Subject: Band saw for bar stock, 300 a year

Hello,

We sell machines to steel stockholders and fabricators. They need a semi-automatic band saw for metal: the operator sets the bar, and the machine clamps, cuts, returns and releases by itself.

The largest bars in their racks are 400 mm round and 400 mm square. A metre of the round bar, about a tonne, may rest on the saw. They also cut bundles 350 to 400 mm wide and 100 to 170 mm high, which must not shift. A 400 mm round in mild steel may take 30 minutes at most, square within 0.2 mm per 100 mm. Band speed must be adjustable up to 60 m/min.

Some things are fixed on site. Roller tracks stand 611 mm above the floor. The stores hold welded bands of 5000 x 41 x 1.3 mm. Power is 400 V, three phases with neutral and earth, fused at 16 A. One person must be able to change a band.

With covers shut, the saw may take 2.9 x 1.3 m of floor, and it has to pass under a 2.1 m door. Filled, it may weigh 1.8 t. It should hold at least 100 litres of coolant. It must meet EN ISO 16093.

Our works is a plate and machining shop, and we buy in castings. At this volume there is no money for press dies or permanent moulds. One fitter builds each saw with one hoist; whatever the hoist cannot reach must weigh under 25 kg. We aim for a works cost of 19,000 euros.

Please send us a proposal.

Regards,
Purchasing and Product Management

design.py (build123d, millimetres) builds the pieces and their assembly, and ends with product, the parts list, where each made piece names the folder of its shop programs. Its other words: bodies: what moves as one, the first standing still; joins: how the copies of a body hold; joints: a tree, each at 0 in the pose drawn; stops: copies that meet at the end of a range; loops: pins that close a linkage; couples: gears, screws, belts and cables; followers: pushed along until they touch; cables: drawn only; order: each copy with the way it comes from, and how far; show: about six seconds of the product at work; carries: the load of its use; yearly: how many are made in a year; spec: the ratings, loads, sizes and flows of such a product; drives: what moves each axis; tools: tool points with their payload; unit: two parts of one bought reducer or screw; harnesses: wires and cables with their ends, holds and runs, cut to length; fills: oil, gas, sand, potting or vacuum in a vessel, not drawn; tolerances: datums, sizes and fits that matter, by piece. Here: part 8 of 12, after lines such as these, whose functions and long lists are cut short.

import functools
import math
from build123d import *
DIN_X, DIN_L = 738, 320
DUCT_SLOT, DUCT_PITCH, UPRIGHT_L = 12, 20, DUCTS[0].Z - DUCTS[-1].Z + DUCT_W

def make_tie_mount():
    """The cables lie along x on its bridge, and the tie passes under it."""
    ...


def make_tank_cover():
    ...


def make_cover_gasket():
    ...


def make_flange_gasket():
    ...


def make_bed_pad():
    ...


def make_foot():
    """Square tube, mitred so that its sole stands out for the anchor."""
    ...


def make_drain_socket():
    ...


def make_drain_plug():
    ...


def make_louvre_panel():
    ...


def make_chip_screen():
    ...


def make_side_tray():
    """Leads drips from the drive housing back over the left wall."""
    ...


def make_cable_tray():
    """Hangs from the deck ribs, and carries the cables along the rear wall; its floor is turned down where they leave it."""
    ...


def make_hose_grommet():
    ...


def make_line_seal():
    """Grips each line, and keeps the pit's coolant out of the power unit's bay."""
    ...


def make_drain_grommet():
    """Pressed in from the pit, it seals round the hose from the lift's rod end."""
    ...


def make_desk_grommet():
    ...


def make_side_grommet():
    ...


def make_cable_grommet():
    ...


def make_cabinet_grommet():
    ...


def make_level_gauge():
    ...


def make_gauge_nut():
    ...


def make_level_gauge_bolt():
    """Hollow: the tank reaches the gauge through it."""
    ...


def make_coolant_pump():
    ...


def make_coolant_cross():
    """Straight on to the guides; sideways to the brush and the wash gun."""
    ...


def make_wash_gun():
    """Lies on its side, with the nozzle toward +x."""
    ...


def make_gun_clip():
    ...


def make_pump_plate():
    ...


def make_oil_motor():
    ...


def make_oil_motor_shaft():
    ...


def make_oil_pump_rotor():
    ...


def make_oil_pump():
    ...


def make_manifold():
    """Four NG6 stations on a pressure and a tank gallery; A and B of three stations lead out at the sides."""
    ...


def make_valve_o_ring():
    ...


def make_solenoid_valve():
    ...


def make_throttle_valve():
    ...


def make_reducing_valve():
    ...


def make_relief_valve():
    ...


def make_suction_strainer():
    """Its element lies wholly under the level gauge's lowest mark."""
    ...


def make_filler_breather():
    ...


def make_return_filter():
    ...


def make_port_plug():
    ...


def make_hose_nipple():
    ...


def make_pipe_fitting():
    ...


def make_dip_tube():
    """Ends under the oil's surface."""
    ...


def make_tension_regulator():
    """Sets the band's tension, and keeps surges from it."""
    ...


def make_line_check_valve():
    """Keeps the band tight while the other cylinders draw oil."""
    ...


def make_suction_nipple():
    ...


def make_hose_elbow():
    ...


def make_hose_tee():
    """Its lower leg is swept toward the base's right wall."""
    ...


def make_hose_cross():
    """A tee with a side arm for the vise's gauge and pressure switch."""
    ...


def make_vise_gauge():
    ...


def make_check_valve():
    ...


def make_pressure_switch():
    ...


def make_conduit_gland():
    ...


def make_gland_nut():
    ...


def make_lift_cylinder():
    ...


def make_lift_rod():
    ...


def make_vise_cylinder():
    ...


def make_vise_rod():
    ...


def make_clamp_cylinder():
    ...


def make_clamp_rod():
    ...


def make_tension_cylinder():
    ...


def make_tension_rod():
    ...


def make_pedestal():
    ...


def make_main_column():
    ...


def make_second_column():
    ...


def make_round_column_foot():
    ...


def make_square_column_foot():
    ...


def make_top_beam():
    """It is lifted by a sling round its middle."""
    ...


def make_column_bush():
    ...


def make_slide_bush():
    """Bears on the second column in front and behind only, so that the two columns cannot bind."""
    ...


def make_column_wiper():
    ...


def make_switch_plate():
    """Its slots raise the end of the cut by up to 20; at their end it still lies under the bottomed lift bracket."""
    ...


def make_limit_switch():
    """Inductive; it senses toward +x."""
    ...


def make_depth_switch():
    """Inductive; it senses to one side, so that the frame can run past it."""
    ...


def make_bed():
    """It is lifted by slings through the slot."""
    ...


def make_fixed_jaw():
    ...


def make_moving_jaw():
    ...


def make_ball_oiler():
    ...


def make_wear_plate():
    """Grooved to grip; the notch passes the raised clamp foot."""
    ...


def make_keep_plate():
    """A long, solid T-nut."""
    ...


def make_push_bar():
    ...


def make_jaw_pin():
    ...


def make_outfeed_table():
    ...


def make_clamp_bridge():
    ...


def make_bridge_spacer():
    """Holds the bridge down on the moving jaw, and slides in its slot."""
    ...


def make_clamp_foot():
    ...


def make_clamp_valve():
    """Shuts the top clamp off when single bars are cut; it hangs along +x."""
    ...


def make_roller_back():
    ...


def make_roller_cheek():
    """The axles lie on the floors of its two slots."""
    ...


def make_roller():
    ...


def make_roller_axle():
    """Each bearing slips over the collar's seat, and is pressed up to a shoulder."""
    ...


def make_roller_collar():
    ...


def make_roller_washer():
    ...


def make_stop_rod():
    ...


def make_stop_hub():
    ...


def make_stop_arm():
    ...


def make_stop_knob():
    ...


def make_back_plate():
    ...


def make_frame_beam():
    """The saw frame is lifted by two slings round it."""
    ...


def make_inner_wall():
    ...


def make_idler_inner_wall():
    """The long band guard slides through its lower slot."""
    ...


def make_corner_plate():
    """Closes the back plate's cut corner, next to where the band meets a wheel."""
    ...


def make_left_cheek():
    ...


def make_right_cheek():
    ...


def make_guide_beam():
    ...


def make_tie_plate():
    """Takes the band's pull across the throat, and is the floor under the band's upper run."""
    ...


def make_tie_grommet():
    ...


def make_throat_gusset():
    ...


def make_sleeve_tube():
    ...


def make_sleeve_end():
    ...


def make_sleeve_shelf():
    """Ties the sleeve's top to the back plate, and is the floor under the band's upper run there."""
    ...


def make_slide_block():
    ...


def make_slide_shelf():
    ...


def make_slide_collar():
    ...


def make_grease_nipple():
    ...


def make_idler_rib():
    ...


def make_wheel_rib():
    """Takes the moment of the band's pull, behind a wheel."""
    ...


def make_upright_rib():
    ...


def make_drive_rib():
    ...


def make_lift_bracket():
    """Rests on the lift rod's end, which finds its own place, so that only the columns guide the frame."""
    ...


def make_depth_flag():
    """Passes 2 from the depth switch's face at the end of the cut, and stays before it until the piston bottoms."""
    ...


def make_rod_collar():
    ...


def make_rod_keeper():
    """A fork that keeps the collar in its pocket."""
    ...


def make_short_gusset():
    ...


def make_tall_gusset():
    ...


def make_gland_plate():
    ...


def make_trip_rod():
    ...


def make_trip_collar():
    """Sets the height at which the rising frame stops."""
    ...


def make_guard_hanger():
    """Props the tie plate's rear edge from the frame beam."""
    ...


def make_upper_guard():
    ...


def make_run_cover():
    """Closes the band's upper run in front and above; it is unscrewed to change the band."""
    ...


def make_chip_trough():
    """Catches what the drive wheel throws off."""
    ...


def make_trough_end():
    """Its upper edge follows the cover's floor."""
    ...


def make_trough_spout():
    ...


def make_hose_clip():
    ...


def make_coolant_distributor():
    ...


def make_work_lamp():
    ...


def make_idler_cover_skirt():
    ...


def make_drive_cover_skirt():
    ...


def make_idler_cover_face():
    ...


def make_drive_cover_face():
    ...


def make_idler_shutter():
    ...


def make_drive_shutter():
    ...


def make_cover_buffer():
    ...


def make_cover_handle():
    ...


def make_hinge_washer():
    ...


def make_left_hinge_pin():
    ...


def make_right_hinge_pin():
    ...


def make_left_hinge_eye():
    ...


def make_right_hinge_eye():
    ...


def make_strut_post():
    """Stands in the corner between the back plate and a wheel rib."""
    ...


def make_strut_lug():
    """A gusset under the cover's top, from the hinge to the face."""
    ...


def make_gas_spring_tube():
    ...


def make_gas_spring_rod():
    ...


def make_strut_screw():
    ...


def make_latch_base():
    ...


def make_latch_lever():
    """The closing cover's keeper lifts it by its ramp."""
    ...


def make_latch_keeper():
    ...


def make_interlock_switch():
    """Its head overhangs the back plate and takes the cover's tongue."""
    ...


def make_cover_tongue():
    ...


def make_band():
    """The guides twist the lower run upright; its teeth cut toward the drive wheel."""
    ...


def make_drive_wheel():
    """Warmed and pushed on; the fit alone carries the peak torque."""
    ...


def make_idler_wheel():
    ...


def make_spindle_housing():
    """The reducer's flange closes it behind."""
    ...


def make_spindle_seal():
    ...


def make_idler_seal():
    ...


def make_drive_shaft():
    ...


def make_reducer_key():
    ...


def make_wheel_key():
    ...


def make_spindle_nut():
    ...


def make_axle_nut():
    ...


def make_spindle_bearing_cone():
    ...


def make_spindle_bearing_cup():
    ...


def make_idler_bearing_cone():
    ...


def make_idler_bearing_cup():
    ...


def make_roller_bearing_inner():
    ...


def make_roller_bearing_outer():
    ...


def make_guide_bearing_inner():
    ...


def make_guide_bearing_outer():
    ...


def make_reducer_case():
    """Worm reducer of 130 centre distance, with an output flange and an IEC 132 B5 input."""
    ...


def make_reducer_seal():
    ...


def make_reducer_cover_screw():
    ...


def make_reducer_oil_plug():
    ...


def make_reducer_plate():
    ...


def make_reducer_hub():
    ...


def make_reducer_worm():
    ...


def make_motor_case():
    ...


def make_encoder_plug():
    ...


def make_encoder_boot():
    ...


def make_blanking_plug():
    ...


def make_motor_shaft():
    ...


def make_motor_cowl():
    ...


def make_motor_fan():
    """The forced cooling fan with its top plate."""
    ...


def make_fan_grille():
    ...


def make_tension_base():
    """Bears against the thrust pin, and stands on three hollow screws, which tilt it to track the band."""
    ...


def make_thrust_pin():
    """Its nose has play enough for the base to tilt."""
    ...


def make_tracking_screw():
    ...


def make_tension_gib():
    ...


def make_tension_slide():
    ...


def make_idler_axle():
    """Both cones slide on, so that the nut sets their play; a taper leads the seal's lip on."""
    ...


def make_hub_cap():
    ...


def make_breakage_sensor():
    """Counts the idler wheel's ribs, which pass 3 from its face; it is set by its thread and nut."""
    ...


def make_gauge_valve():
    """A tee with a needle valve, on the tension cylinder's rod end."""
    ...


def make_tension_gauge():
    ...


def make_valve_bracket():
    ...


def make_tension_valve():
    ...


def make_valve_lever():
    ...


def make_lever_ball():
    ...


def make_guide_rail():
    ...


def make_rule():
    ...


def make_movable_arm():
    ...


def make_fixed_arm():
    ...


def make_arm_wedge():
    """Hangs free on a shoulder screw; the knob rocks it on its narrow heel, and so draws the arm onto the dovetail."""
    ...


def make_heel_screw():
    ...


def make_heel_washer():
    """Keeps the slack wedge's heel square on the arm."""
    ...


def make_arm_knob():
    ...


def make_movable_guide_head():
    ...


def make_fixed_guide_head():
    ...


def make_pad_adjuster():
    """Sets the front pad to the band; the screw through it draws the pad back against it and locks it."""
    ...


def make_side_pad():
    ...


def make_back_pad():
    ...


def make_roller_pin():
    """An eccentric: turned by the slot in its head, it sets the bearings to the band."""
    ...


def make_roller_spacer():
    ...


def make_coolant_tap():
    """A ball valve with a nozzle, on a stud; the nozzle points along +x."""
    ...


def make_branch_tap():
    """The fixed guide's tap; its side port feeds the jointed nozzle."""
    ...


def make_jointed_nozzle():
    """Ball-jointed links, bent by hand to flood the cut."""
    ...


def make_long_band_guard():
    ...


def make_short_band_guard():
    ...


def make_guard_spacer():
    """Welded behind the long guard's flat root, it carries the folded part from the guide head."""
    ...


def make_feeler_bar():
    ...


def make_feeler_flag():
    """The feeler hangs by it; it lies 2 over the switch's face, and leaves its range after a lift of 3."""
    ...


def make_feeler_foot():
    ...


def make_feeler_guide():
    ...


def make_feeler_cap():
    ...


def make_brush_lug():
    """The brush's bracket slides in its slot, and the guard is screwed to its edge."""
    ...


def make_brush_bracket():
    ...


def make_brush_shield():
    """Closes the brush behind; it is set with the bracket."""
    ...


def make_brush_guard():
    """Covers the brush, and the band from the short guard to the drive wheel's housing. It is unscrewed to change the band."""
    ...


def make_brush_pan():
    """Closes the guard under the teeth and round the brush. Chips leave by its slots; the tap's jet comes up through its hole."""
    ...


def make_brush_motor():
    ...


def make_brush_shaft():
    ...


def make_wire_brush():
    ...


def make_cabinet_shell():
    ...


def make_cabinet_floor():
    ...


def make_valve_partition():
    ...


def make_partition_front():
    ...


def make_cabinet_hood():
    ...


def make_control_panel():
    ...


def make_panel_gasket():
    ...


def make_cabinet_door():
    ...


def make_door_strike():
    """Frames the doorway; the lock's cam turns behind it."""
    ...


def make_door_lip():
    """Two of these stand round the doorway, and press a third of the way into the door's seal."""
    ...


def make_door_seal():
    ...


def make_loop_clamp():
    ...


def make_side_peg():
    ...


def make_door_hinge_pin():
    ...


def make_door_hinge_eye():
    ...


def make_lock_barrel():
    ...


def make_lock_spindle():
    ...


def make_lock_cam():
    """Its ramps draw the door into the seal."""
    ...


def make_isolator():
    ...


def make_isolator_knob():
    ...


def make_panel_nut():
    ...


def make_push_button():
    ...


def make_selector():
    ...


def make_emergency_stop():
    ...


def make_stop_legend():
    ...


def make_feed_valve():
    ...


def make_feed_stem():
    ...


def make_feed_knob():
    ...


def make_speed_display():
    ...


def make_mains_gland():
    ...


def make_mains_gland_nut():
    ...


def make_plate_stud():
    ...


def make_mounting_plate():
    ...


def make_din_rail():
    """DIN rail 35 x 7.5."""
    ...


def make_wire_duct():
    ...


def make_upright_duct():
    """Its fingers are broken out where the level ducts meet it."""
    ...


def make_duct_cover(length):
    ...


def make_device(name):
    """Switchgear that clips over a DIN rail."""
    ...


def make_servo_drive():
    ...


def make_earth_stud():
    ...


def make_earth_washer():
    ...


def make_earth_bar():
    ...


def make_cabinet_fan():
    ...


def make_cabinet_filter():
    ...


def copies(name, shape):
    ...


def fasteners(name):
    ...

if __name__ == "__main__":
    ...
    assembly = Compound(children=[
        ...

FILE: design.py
        *copies("Bed pad", make_bed_pad()),  # Bed pad
        *copies("Foot", make_foot()),  # Foot
        *copies("Drain socket", make_drain_socket()),  # Drain socket
        *copies("Drain plug", make_drain_plug()),  # Drain plug
        *copies("Louvre panel", make_louvre_panel()),  # Louvre panel
        *fasteners("Panel screw"),  # Panel screw
        *copies("Chip screen", make_chip_screen()),  # Chip screen
        *copies("Side tray", make_side_tray()),  # Side tray
        *fasteners("Tray screw"),  # Tray screw
        *copies("Level gauge", make_level_gauge()),  # Level gauge
        *copies("Level gauge bolt", make_level_gauge_bolt()),  # Level gauge bolt
        *copies("Gauge nut", make_gauge_nut()),  # Gauge nut
        *copies("Cover gasket", make_cover_gasket()),  # Cover gasket
        *copies("Tank cover", make_tank_cover()),  # Tank cover
        *fasteners("Tank cover screw"),  # Tank cover screw
        *copies("Cable tray", make_cable_tray()),  # Cable tray
        *fasteners("Cable tray screw"),  # Cable tray screw
        *copies("Hose grommet", make_hose_grommet()),  # Hose grommet
        *copies("Line seal", make_line_seal()),  # Line seal
        *copies("Drain grommet", make_drain_grommet()),  # Drain grommet
        *copies("Side grommet", make_side_grommet()),  # Side grommet
        *copies("Cable grommet", make_cable_grommet()),  # Cable grommet
        *copies("Conduit gland", make_conduit_gland()),  # Conduit gland
        *copies("Gland nut", make_gland_nut()),  # Gland nut
        *copies("Coolant pump", make_coolant_pump()),  # Coolant pump
        *copies("Coolant cross", make_coolant_cross()),  # Coolant cross
        *copies("Gun clip", make_gun_clip()),  # Gun clip
        *copies("Wash gun", make_wash_gun()),  # Wash gun
        *copies("Pump plate", make_pump_plate()),  # Pump plate
        *fasteners("Pump plate bolt"),  # Pump plate bolt
        *copies("Oil motor", make_oil_motor()),  # Oil motor
        *copies("Oil motor shaft", make_oil_motor_shaft()),  # Oil motor shaft
        *fasteners("Oil motor bolt"),  # Oil motor bolt
        *copies("Oil pump", make_oil_pump()),  # Oil pump
        *copies("Oil pump rotor", make_oil_pump_rotor()),  # Oil pump rotor
        *fasteners("Pump screw"),  # Pump screw
        *copies("Manifold", make_manifold()),  # Manifold
        *fasteners("Manifold screw"),  # Manifold screw
        *copies("Valve O-ring", make_valve_o_ring()),  # Valve O-ring
        *copies("Lift valve", make_solenoid_valve()),  # Lift valve
        *copies("Throttle valve", make_throttle_valve()),  # Throttle valve
        *copies("Reducing valve", make_reducing_valve()),  # Reducing valve
        *copies("Solenoid valve", make_solenoid_valve()),  # Solenoid valve
        *copies("Relief valve", make_relief_valve()),  # Relief valve
        *fasteners("Valve screw"),  # Valve screw
        *fasteners("Stack screw"),  # Stack screw
        *copies("Tension regulator", make_tension_regulator()),  # Tension regulator
        *copies("Line check valve", make_line_check_valve()),  # Line check valve
        *copies("Hose nipple", make_hose_nipple()),  # Hose nipple
        *copies("Pipe fitting", make_pipe_fitting()),  # Pipe fitting
        *copies("Check valve", make_check_valve()),  # Check valve
        *copies("Dip tube", make_dip_tube()),  # Dip tube
        *copies("Suction nipple", make_suction_nipple()),  # Suction nipple
        *copies("Port plug", make_port_plug()),  # Port plug
        *copies("Suction strainer", make_suction_strainer()),  # Suction strainer
        *copies("Filler breather", make_filler_breather()),  # Filler breather
        *copies("Return filter", make_return_filter()),  # Return filter
        *copies("Flange gasket", make_flange_gasket()),  # Flange gasket
        *fasteners("Tank flange screw"),  # Tank flange screw
        *copies("Pressure switch", make_pressure_switch()),  # Pressure switch
        *fasteners("Pressure switch screw"),  # Pressure switch screw
        *copies("Pedestal", make_pedestal()),  # Pedestal
        *fasteners("Large cap screw"),  # Large cap screw
        *fasteners("Pedestal dowel"),  # Pedestal dowel
        *copies("Round column foot", make_round_column_foot()),  # Round column foot
        *copies("Square column foot", make_square_column_foot()),  # Square column foot
        *copies("Main column", make_main_column()),  # Main column
        *copies("Second column", make_second_column()),  # Second column
        *fasteners("Column screw"),  # Column screw
        *fasteners("Square foot screw"),  # Square foot screw
        *fasteners("Square foot dowel"),  # Square foot dowel
        *copies("Top beam", make_top_beam()),  # Top beam
        *fasteners("Top beam screw"),  # Top beam screw
        *copies("Lift cylinder", make_lift_cylinder()),  # Lift cylinder
        *copies("Lift rod", make_lift_rod()),  # Lift rod
        *fasteners("Lift cylinder screw"),  # Lift cylinder screw
        *copies("Hose elbow", make_hose_elbow()),  # Hose elbow
        *copies("Switch plate", make_switch_plate()),  # Switch plate
        *fasteners("Switch plate screw"),  # Switch plate screw
        *copies("Depth switch", make_depth_switch()),  # Depth switch
        *copies("Limit switch", make_limit_switch()),  # Limit switch
        *fasteners("Limit switch screw"),  # Limit switch screw
        *copies("Bed", make_bed()),  # Bed
        *fasteners("Bed screw"),  # Bed screw
        *fasteners("Bed dowel"),  # Bed dowel
        *copies("Fixed jaw", make_fixed_jaw()),  # Fixed jaw
        *fasteners("Fixed jaw screw"),  # Fixed jaw screw
        *fasteners("Fixed jaw dowel"),  # Fixed jaw dowel
        *copies("Moving jaw", make_moving_jaw()),  # Moving jaw
        *copies("Ball oiler", make_ball_oiler()),  # Ball oiler
        *copies("Wear plate", make_wear_plate()),  # Wear plate
        *fasteners("Wear plate screw"),  # Wear plate screw
        *copies("Keep plate", make_keep_plate()),  # Keep plate
        *fasteners("Keep plate screw"),  # Keep plate screw
        *copies("Push bar", make_push_bar()),  # Push bar
        *copies("Jaw pin", make_jaw_pin()),  # Jaw pin
        *copies("Vise cylinder", make_vise_cylinder()),  # Vise cylinder
        *copies("Vise rod", make_vise_rod()),  # Vise rod
        *fasteners("Vise cylinder screw"),  # Vise cylinder screw
        *copies("Hose tee", make_hose_tee()),  # Hose tee
        *copies("Hose cross", make_hose_cross()),  # Hose cross
        *copies("Vise gauge", make_vise_gauge()),  # Vise gauge
        *copies("Outfeed table", make_outfeed_table()),  # Outfeed table
        *copies("Clamp bridge", make_clamp_bridge()),  # Clamp bridge
        *fasteners("Bridge nut"),  # Bridge nut
        *fasteners("Bridge screw"),  # Bridge screw
        *copies("Bridge spacer", make_bridge_spacer()),  # Bridge spacer
        *fasteners("Spacer screw"),  # Spacer screw
        *copies("Clamp cylinder", make_clamp_cylinder()),  # Clamp cylinder
        *copies("Clamp rod", make_clamp_rod()),  # Clamp rod
        *fasteners("Clamp cylinder screw"),  # Clamp cylinder screw
        *copies("Clamp foot", make_clamp_foot()),  # Clamp foot
        *copies("Clamp valve", make_clamp_valve()),  # Clamp valve
        *copies("Roller back", make_roller_back()),  # Roller back
        *copies("Roller cheek", make_roller_cheek()),  # Roller cheek
        *fasteners("Cap screw"),  # Cap screw
        *copies("Roller", make_roller()),  # Roller
        *copies("Roller axle", make_roller_axle()),  # Roller axle
        *copies("Roller collar", make_roller_collar()),  # Roller collar
        *copies("Roller bearing inner", make_roller_bearing_inner()),  # Roller bearing inner
        *copies("Roller bearing outer", make_roller_bearing_outer()),  # Roller bearing outer
        *fasteners("Roller screw"),  # Roller screw
        *copies("Roller washer", make_roller_washer()),  # Roller washer
        *copies("Stop rod", make_stop_rod()),  # Stop rod
        *copies("Stop hub", make_stop_hub()),  # Stop hub
        *copies("Stop arm", make_stop_arm()),  # Stop arm
        *fasteners("Stop bolt"),  # Stop bolt
        *fasteners("Stop nut"),  # Stop nut
        *copies("Stop knob", make_stop_knob()),  # Stop knob
        *copies("Back plate", make_back_plate()),  # Back plate
        *copies("Thrust pin", make_thrust_pin()),  # Thrust pin
        *copies("Frame beam", make_frame_beam()),  # Frame beam
        *copies("Inner wall", make_inner_wall()),  # Inner wall
        *copies("Idler inner wall", make_idler_inner_wall()),  # Idler inner wall
        *copies("Corner plate", make_corner_plate()),  # Corner plate
        *copies("Left cheek", make_left_cheek()),  # Left cheek
        *copies("Right cheek", make_right_cheek()),  # Right cheek
        *copies("Guide beam", make_guide_beam()),  # Guide beam
        *copies("Tie plate", make_tie_plate()),  # Tie plate
        *copies("Throat gusset", make_throat_gusset()),  # Throat gusset
        *copies("Sleeve tube", make_sleeve_tube()),  # Sleeve tube
        *copies("Sleeve end", make_sleeve_end()),  # Sleeve end
        *copies("Sleeve shelf", make_sleeve_shelf()),  # Sleeve shelf
        *copies("Slide block", make_slide_block()),  # Slide block
        *copies("Slide shelf", make_slide_shelf()),  # Slide shelf
        *copies("Slide collar", make_slide_collar()),  # Slide collar
        *copies("Idler rib", make_idler_rib()),  # Idler rib
        *copies("Wheel rib", make_wheel_rib()),  # Wheel rib
        *copies("Upright rib", make_upright_rib()),  # Upright rib
        *copies("Drive rib", make_drive_rib()),  # Drive rib
        *copies("Lift bracket", make_lift_bracket()),  # Lift bracket
        *copies("Rod collar", make_rod_collar()),  # Rod collar
        *copies("Rod keeper", make_rod_keeper()),  # Rod keeper
        *copies("Short gusset", make_short_gusset()),  # Short gusset
        *copies("Tall gusset", make_tall_gusset()),  # Tall gusset
        *copies("Gland plate", make_gland_plate()),  # Gland plate
        *copies("Guard hanger", make_guard_hanger()),  # Guard hanger
        *copies("Brush lug", make_brush_lug()),  # Brush lug
        *copies("Column bush", make_column_bush()),  # Column bush
        *copies("Slide bush", make_slide_bush()),  # Slide bush
        *copies("Column wiper", make_column_wiper()),  # Column wiper
        *copies("Grease nipple", make_grease_nipple()),  # Grease nipple
        *copies("Trip rod", make_trip_rod()),  # Trip rod
        *fasteners("Trip rod nut"),  # Trip rod nut
        *copies("Trip collar", make_trip_collar()),  # Trip collar
        *fasteners("Trip collar screw"),  # Trip collar screw

        *copies("Depth flag", make_depth_flag()),  # Depth flag
        *copies("Upper guard", make_upper_guard()),  # Upper guard
        *fasteners("Guard screw"),  # Guard screw
        *copies("Run cover", make_run_cover()),  # Run cover
        *fasteners("Run cover screw"),  # Run cover screw
        *copies("Tie grommet", make_tie_grommet()),  # Tie grommet
        *copies("Chip trough", make_chip_trough()),  # Chip trough
        *copies("Trough end", make_trough_end()),  # Trough end
        *copies("Trough spout", make_trough_spout()),  # Trough spout
        *copies("Hose clip", make_hose_clip()),  # Hose clip
        *fasteners("Button screw"),  # Button screw
        *copies("Coolant distributor", make_coolant_distributor()),  # Coolant distributor
        *fasteners("Distributor screw"),  # Distributor screw
        *copies("Work lamp", make_work_lamp()),  # Work lamp
        *copies("Idler cover skirt", make_idler_cover_skirt()),  # Idler cover skirt
        *copies("Idler cover face", make_idler_cover_face()),  # Idler cover face
        *copies("Cover handle", make_cover_handle()),  # Cover handle
        *copies("Left hinge pin", make_left_hinge_pin()),  # Left hinge pin
        *copies("Left hinge eye", make_left_hinge_eye()),  # Left hinge eye
        *copies("Right hinge pin", make_right_hinge_pin()),  # Right hinge pin
        *copies("Right hinge eye", make_right_hinge_eye()),  # Right hinge eye
        *fasteners("Hinge screw"),  # Hinge screw
        *copies("Hinge washer", make_hinge_washer()),  # Hinge washer
        *copies("Strut post", make_strut_post()),  # Strut post
        *copies("Strut lug", make_strut_lug()),  # Strut lug
        *copies("Gas spring tube", make_gas_spring_tube()),  # Gas spring tube
        *copies("Gas spring rod", make_gas_spring_rod()),  # Gas spring rod
        *copies("Strut screw", make_strut_screw()),  # Strut screw
        *copies("Latch base", make_latch_base()),  # Latch base
        *copies("Latch lever", make_latch_lever()),  # Latch lever
        *fasteners("Latch screw"),  # Latch screw
        *copies("Latch keeper", make_latch_keeper()),  # Latch keeper
        *copies("Interlock switch", make_interlock_switch()),  # Interlock switch
        *fasteners("Interlock screw"),  # Interlock screw
        *copies("Cover tongue", make_cover_tongue()),  # Cover tongue
        *fasteners("Tongue screw"),  # Tongue screw
        *fasteners("Tongue nut"),  # Tongue nut
        *copies("Drive cover skirt", make_drive_cover_skirt()),  # Drive cover skirt
        *copies("Drive cover face", make_drive_cover_face()),  # Drive cover face
        *copies("Idler shutter", make_idler_shutter()),  # Idler shutter
        *copies("Drive shutter", make_drive_shutter()),  # Drive shutter
        *copies("Cover buffer", make_cover_buffer()),  # Cover buffer
        *copies("Band", make_band()),  # Band
        *copies("Spindle housing", make_spindle_housing()),  # Spindle housing
        *fasteners("Housing screw"),  # Housing screw
        *copies("Drive shaft", make_drive_shaft()),  # Drive shaft
        *copies("Spindle bearing cone", make_spindle_bearing_cone()),  # Spindle bearing cone
        *copies("Spindle bearing cup", make_spindle_bearing_cup()),  # Spindle bearing cup
        *copies("Spindle nut", make_spindle_nut()),  # Spindle nut
        *copies("Spindle seal", make_spindle_seal()),  # Spindle seal
        *copies("Reducer key", make_reducer_key()),  # Reducer key
        *copies("Wheel key", make_wheel_key()),  # Wheel key
        *copies("Drive wheel", make_drive_wheel()),  # Drive wheel
        *copies("Axle nut", make_axle_nut()),  # Axle nut
        *copies("Reducer case", make_reducer_case()),  # Reducer case
        *copies("Reducer hub", make_reducer_hub()),  # Reducer hub
        *copies("Reducer worm", make_reducer_worm()),  # Reducer worm
        *copies("Reducer seal", make_reducer_seal()),  # Reducer seal
        *copies("Reducer cover screw", make_reducer_cover_screw()),  # Reducer cover screw
        *copies("Reducer oil plug", make_reducer_oil_plug()),  # Reducer oil plug
        *copies("Reducer plate", make_reducer_plate()),  # Reducer plate
        *fasteners("Reducer bolt"),  # Reducer bolt
        *copies("Motor case", make_motor_case()),  # Motor case
        *copies("Motor shaft", make_motor_shaft()),  # Motor shaft
        *copies("Motor cowl", make_motor_cowl()),  # Motor cowl
        *copies("Motor fan", make_motor_fan()),  # Motor fan
        *copies("Fan grille", make_fan_grille()),  # Fan grille
        *copies("Encoder plug", make_encoder_plug()),  # Encoder plug
        *copies("Encoder boot", make_encoder_boot()),  # Encoder boot
        *copies("Blanking plug", make_blanking_plug()),  # Blanking plug
        *fasteners("Motor bolt"),  # Motor bolt
        *fasteners("Motor nut"),  # Motor nut
        *copies("Tension base", make_tension_base()),  # Tension base
        *copies("Tracking screw", make_tracking_screw()),  # Tracking screw
        *fasteners("Tension base screw"),  # Tension base screw
        *copies("Tension gib", make_tension_gib()),  # Tension gib
        *copies("Tension slide", make_tension_slide()),  # Tension slide
        *copies("Idler axle", make_idler_axle()),  # Idler axle
        *copies("Idler bearing cone", make_idler_bearing_cone()),  # Idler bearing cone
        *copies("Idler bearing cup", make_idler_bearing_cup()),  # Idler bearing cup
        *copies("Idler wheel", make_idler_wheel()),  # Idler wheel
        *copies("Idler seal", make_idler_seal()),  # Idler seal
        *copies("Hub cap", make_hub_cap()),  # Hub cap
        *fasteners("Hub cap screw"),  # Hub cap screw
        *copies("Tension cylinder", make_tension_cylinder()),  # Tension cylinder
        *copies("Tension rod", make_tension_rod()),  # Tension rod
        *fasteners("Tension rod nut"),  # Tension rod nut
        *copies("Gauge valve", make_gauge_valve()),  # Gauge valve
        *copies("Tension gauge", make_tension_gauge()),  # Tension gauge
        *copies("Breakage sensor", make_breakage_sensor()),  # Breakage sensor
        *copies("Valve bracket", make_valve_bracket()),  # Valve bracket
        *copies("Tension valve", make_tension_valve()),  # Tension valve
        *copies("Valve lever", make_valve_lever()),  # Valve lever
        *copies("Lever ball", make_lever_ball()),  # Lever ball
        *fasteners("Tension valve screw"),  # Tension valve screw
        *copies("Guide rail", make_guide_rail()),  # Guide rail
        *fasteners("Rail screw"),  # Rail screw
        *copies("Rule", make_rule()),  # Rule
        *fasteners("Arm stop screw"),  # Arm stop screw
        *copies("Movable arm", make_movable_arm()),  # Movable arm
        *copies("Fixed arm", make_fixed_arm()),  # Fixed arm
        *copies("Arm wedge", make_arm_wedge()),  # Arm wedge
        *copies("Heel screw", make_heel_screw()),  # Heel screw
        *copies("Heel washer", make_heel_washer()),  # Heel washer
        *copies("Arm knob", make_arm_knob()),  # Arm knob
        *copies("Movable guide head", make_movable_guide_head()),  # Movable guide head
        *fasteners("Shank screw"),  # Shank screw
        *fasteners("Height screw"),  # Height screw
        *copies("Side pad", make_side_pad()),  # Side pad
        *fasteners("Pad screw"),  # Pad screw
        *copies("Pad adjuster", make_pad_adjuster()),  # Pad adjuster
        *fasteners("Adjuster screw"),  # Adjuster screw
        *copies("Back pad", make_back_pad()),  # Back pad
        *copies("Roller pin", make_roller_pin()),  # Roller pin
        *copies("Roller spacer", make_roller_spacer()),  # Roller spacer
        *copies("Guide bearing inner", make_guide_bearing_inner()),  # Guide bearing inner
        *copies("Guide bearing outer", make_guide_bearing_outer()),  # Guide bearing outer
        *fasteners("Pin screw"),  # Pin screw
        *copies("Coolant tap", make_coolant_tap()),  # Coolant tap
        *copies("Branch tap", make_branch_tap()),  # Branch tap
        *copies("Jointed nozzle", make_jointed_nozzle()),  # Jointed nozzle
        *copies("Long band guard", make_long_band_guard()),  # Long band guard
        *copies("Guard spacer", make_guard_spacer()),  # Guard spacer
        *fasteners("Long guard screw"),  # Long guard screw
        *copies("Fixed guide head", make_fixed_guide_head()),  # Fixed guide head
        *copies("Short band guard", make_short_band_guard()),  # Short band guard
        *copies("Feeler guide", make_feeler_guide()),  # Feeler guide
        *copies("Feeler cap", make_feeler_cap()),  # Feeler cap
        *fasteners("Feeler guide screw"),  # Feeler guide screw
        *copies("Feeler bar", make_feeler_bar()),  # Feeler bar
        *copies("Feeler foot", make_feeler_foot()),  # Feeler foot
        *fasteners("Feeler foot screw"),  # Feeler foot screw
        *copies("Feeler flag", make_feeler_flag()),  # Feeler flag
        *fasteners("Feeler stop screw"),  # Feeler stop screw
        *copies("Brush motor", make_brush_motor()),  # Brush motor
        *copies("Brush shaft", make_brush_shaft()),  # Brush shaft
        *copies("Brush bracket", make_brush_bracket()),  # Brush bracket
        *copies("Brush shield", make_brush_shield()),  # Brush shield
        *fasteners("Brush bracket screw"),  # Brush bracket screw
        *copies("Brush guard", make_brush_guard()),  # Brush guard
        *copies("Brush pan", make_brush_pan()),  # Brush pan
        *fasteners("Brush motor screw"),  # Brush motor screw
        *copies("Wire brush", make_wire_brush()),  # Wire brush
        *fasteners("Tap nut"),  # Tap nut
        *copies("Cabinet shell", make_cabinet_shell()),  # Cabinet shell
        *copies("Cabinet floor", make_cabinet_floor()),  # Cabinet floor
        *copies("Cabinet hood", make_cabinet_hood()),  # Cabinet hood
        *copies("Valve partition", make_valve_partition()),  # Valve partition
        *copies("Partition front", make_partition_front()),  # Partition front
        *copies("Door strike", make_door_strike()),  # Door strike
        *copies("Door lip", make_door_lip()),  # Door lip
        *copies("Side peg", make_side_peg()),  # Side peg
        *copies("Plate stud", make_plate_stud()),  # Plate stud
        *copies("Cabinet grommet", make_cabinet_grommet()),  # Cabinet grommet
        *copies("Desk grommet", make_desk_grommet()),  # Desk grommet
        *copies("Cabinet door", make_cabinet_door()),  # Cabinet door
        *copies("Door seal", make_door_seal()),  # Door seal
        *copies("Loop clamp", make_loop_clamp()),  # Loop clamp
        *copies("Door hinge pin", make_door_hinge_pin()),  # Door hinge pin
        *copies("Door hinge eye", make_door_hinge_eye()),  # Door hinge eye
        *copies("Lock barrel", make_lock_barrel()),  # Lock barrel
        *copies("Lock spindle", make_lock_spindle()),  # Lock spindle
        *copies("Lock cam", make_lock_cam()),  # Lock cam
        *fasteners("Lock cam screw"),  # Lock cam screw
        *copies("Isolator", make_isolator()),  # Isolator
        *copies("Isolator knob", make_isolator_knob()),  # Isolator knob
        *fasteners("Isolator screw"),  # Isolator screw
        *copies("Control panel", make_control_panel()),  # Control panel
        *copies("Panel gasket", make_panel_gasket()),  # Panel gasket
        *fasteners("Control panel screw"),  # Control panel screw
        *copies("Start button", make_push_button()),  # Start button
        *copies("Stop button", make_push_button()),  # Stop button
        *copies("Selector", make_selector()),  # Selector
        *copies("Stop legend", make_stop_legend()),  # Stop legend
        *copies("Emergency stop", make_emergency_stop()),  # Emergency stop
        *copies("Feed valve", make_feed_valve()),  # Feed valve
        *copies("Feed stem", make_feed_stem()),  # Feed stem
        *copies("Feed knob", make_feed_knob()),  # Feed knob
        *copies("Speed display", make_speed_display()),  # Speed display
        *copies("Mains gland", make_mains_gland()),  # Mains gland
        *copies("Mains gland nut", make_mains_gland_nut()),  # Mains gland nut
        *copies("Panel nut", make_panel_nut()),  # Panel nut
        *copies("Mounting plate", make_mounting_plate()),  # Mounting plate
        *fasteners("Clinch nut"),  # Clinch nut
        *fasteners("Plate nut"),  # Plate nut
        *copies("DIN rail", make_din_rail()),  # DIN rail
        *copies("Wire duct", make_wire_duct()),  # Wire duct
        *copies("Upright duct", make_upright_duct()),  # Upright duct
        *copies("Duct cover", make_duct_cover(DIN_L)),  # Duct cover
        *copies("Upright cover", make_duct_cover(UPRIGHT_L)),  # Upright cover
        *fasteners("DIN rail screw"),  # DIN rail screw
        *copies("Main breaker", make_device("Main breaker")),  # Main breaker
        *copies("Pump breaker", make_device("Pump breaker")),  # Pump breaker
        *copies("Control breaker", make_device("Control breaker")),  # Control breaker
        *copies("Fuse block", make_device("Fuse block")),  # Fuse block
        *copies("Power supply", make_device("Power supply")),  # Power supply
        *copies("Contactor", make_device("Contactor")),  # Contactor
        *copies("Safety relay", make_device("Safety relay")),  # Safety relay
        *copies("Controller", make_device("Controller")),  # Controller
        *copies("Terminal strip", make_device("Terminal strip")),  # Terminal strip
        *copies("Mains terminals", make_device("Mains terminals")),  # Mains terminals
        *copies("Servo drive", make_servo_drive()),  # Servo drive
        *fasteners("Servo drive screw"),  # Servo drive screw
        *copies("Earth bar", make_earth_bar()),  # Earth bar
        *copies("Earth stud", make_earth_stud()),  # Earth stud
        *copies("Earth washer", make_earth_washer()),  # Earth washer
        *fasteners("Earth nut"),  # Earth nut
        *copies("Cabinet fan", make_cabinet_fan()),  # Cabinet fan
        *copies("Cabinet filter", make_cabinet_filter()),  # Cabinet filter
        *fasteners("Fan screw"),  # Fan screw
        *copies("Tie mount", make_tie_mount()),  # Tie mount
    ])
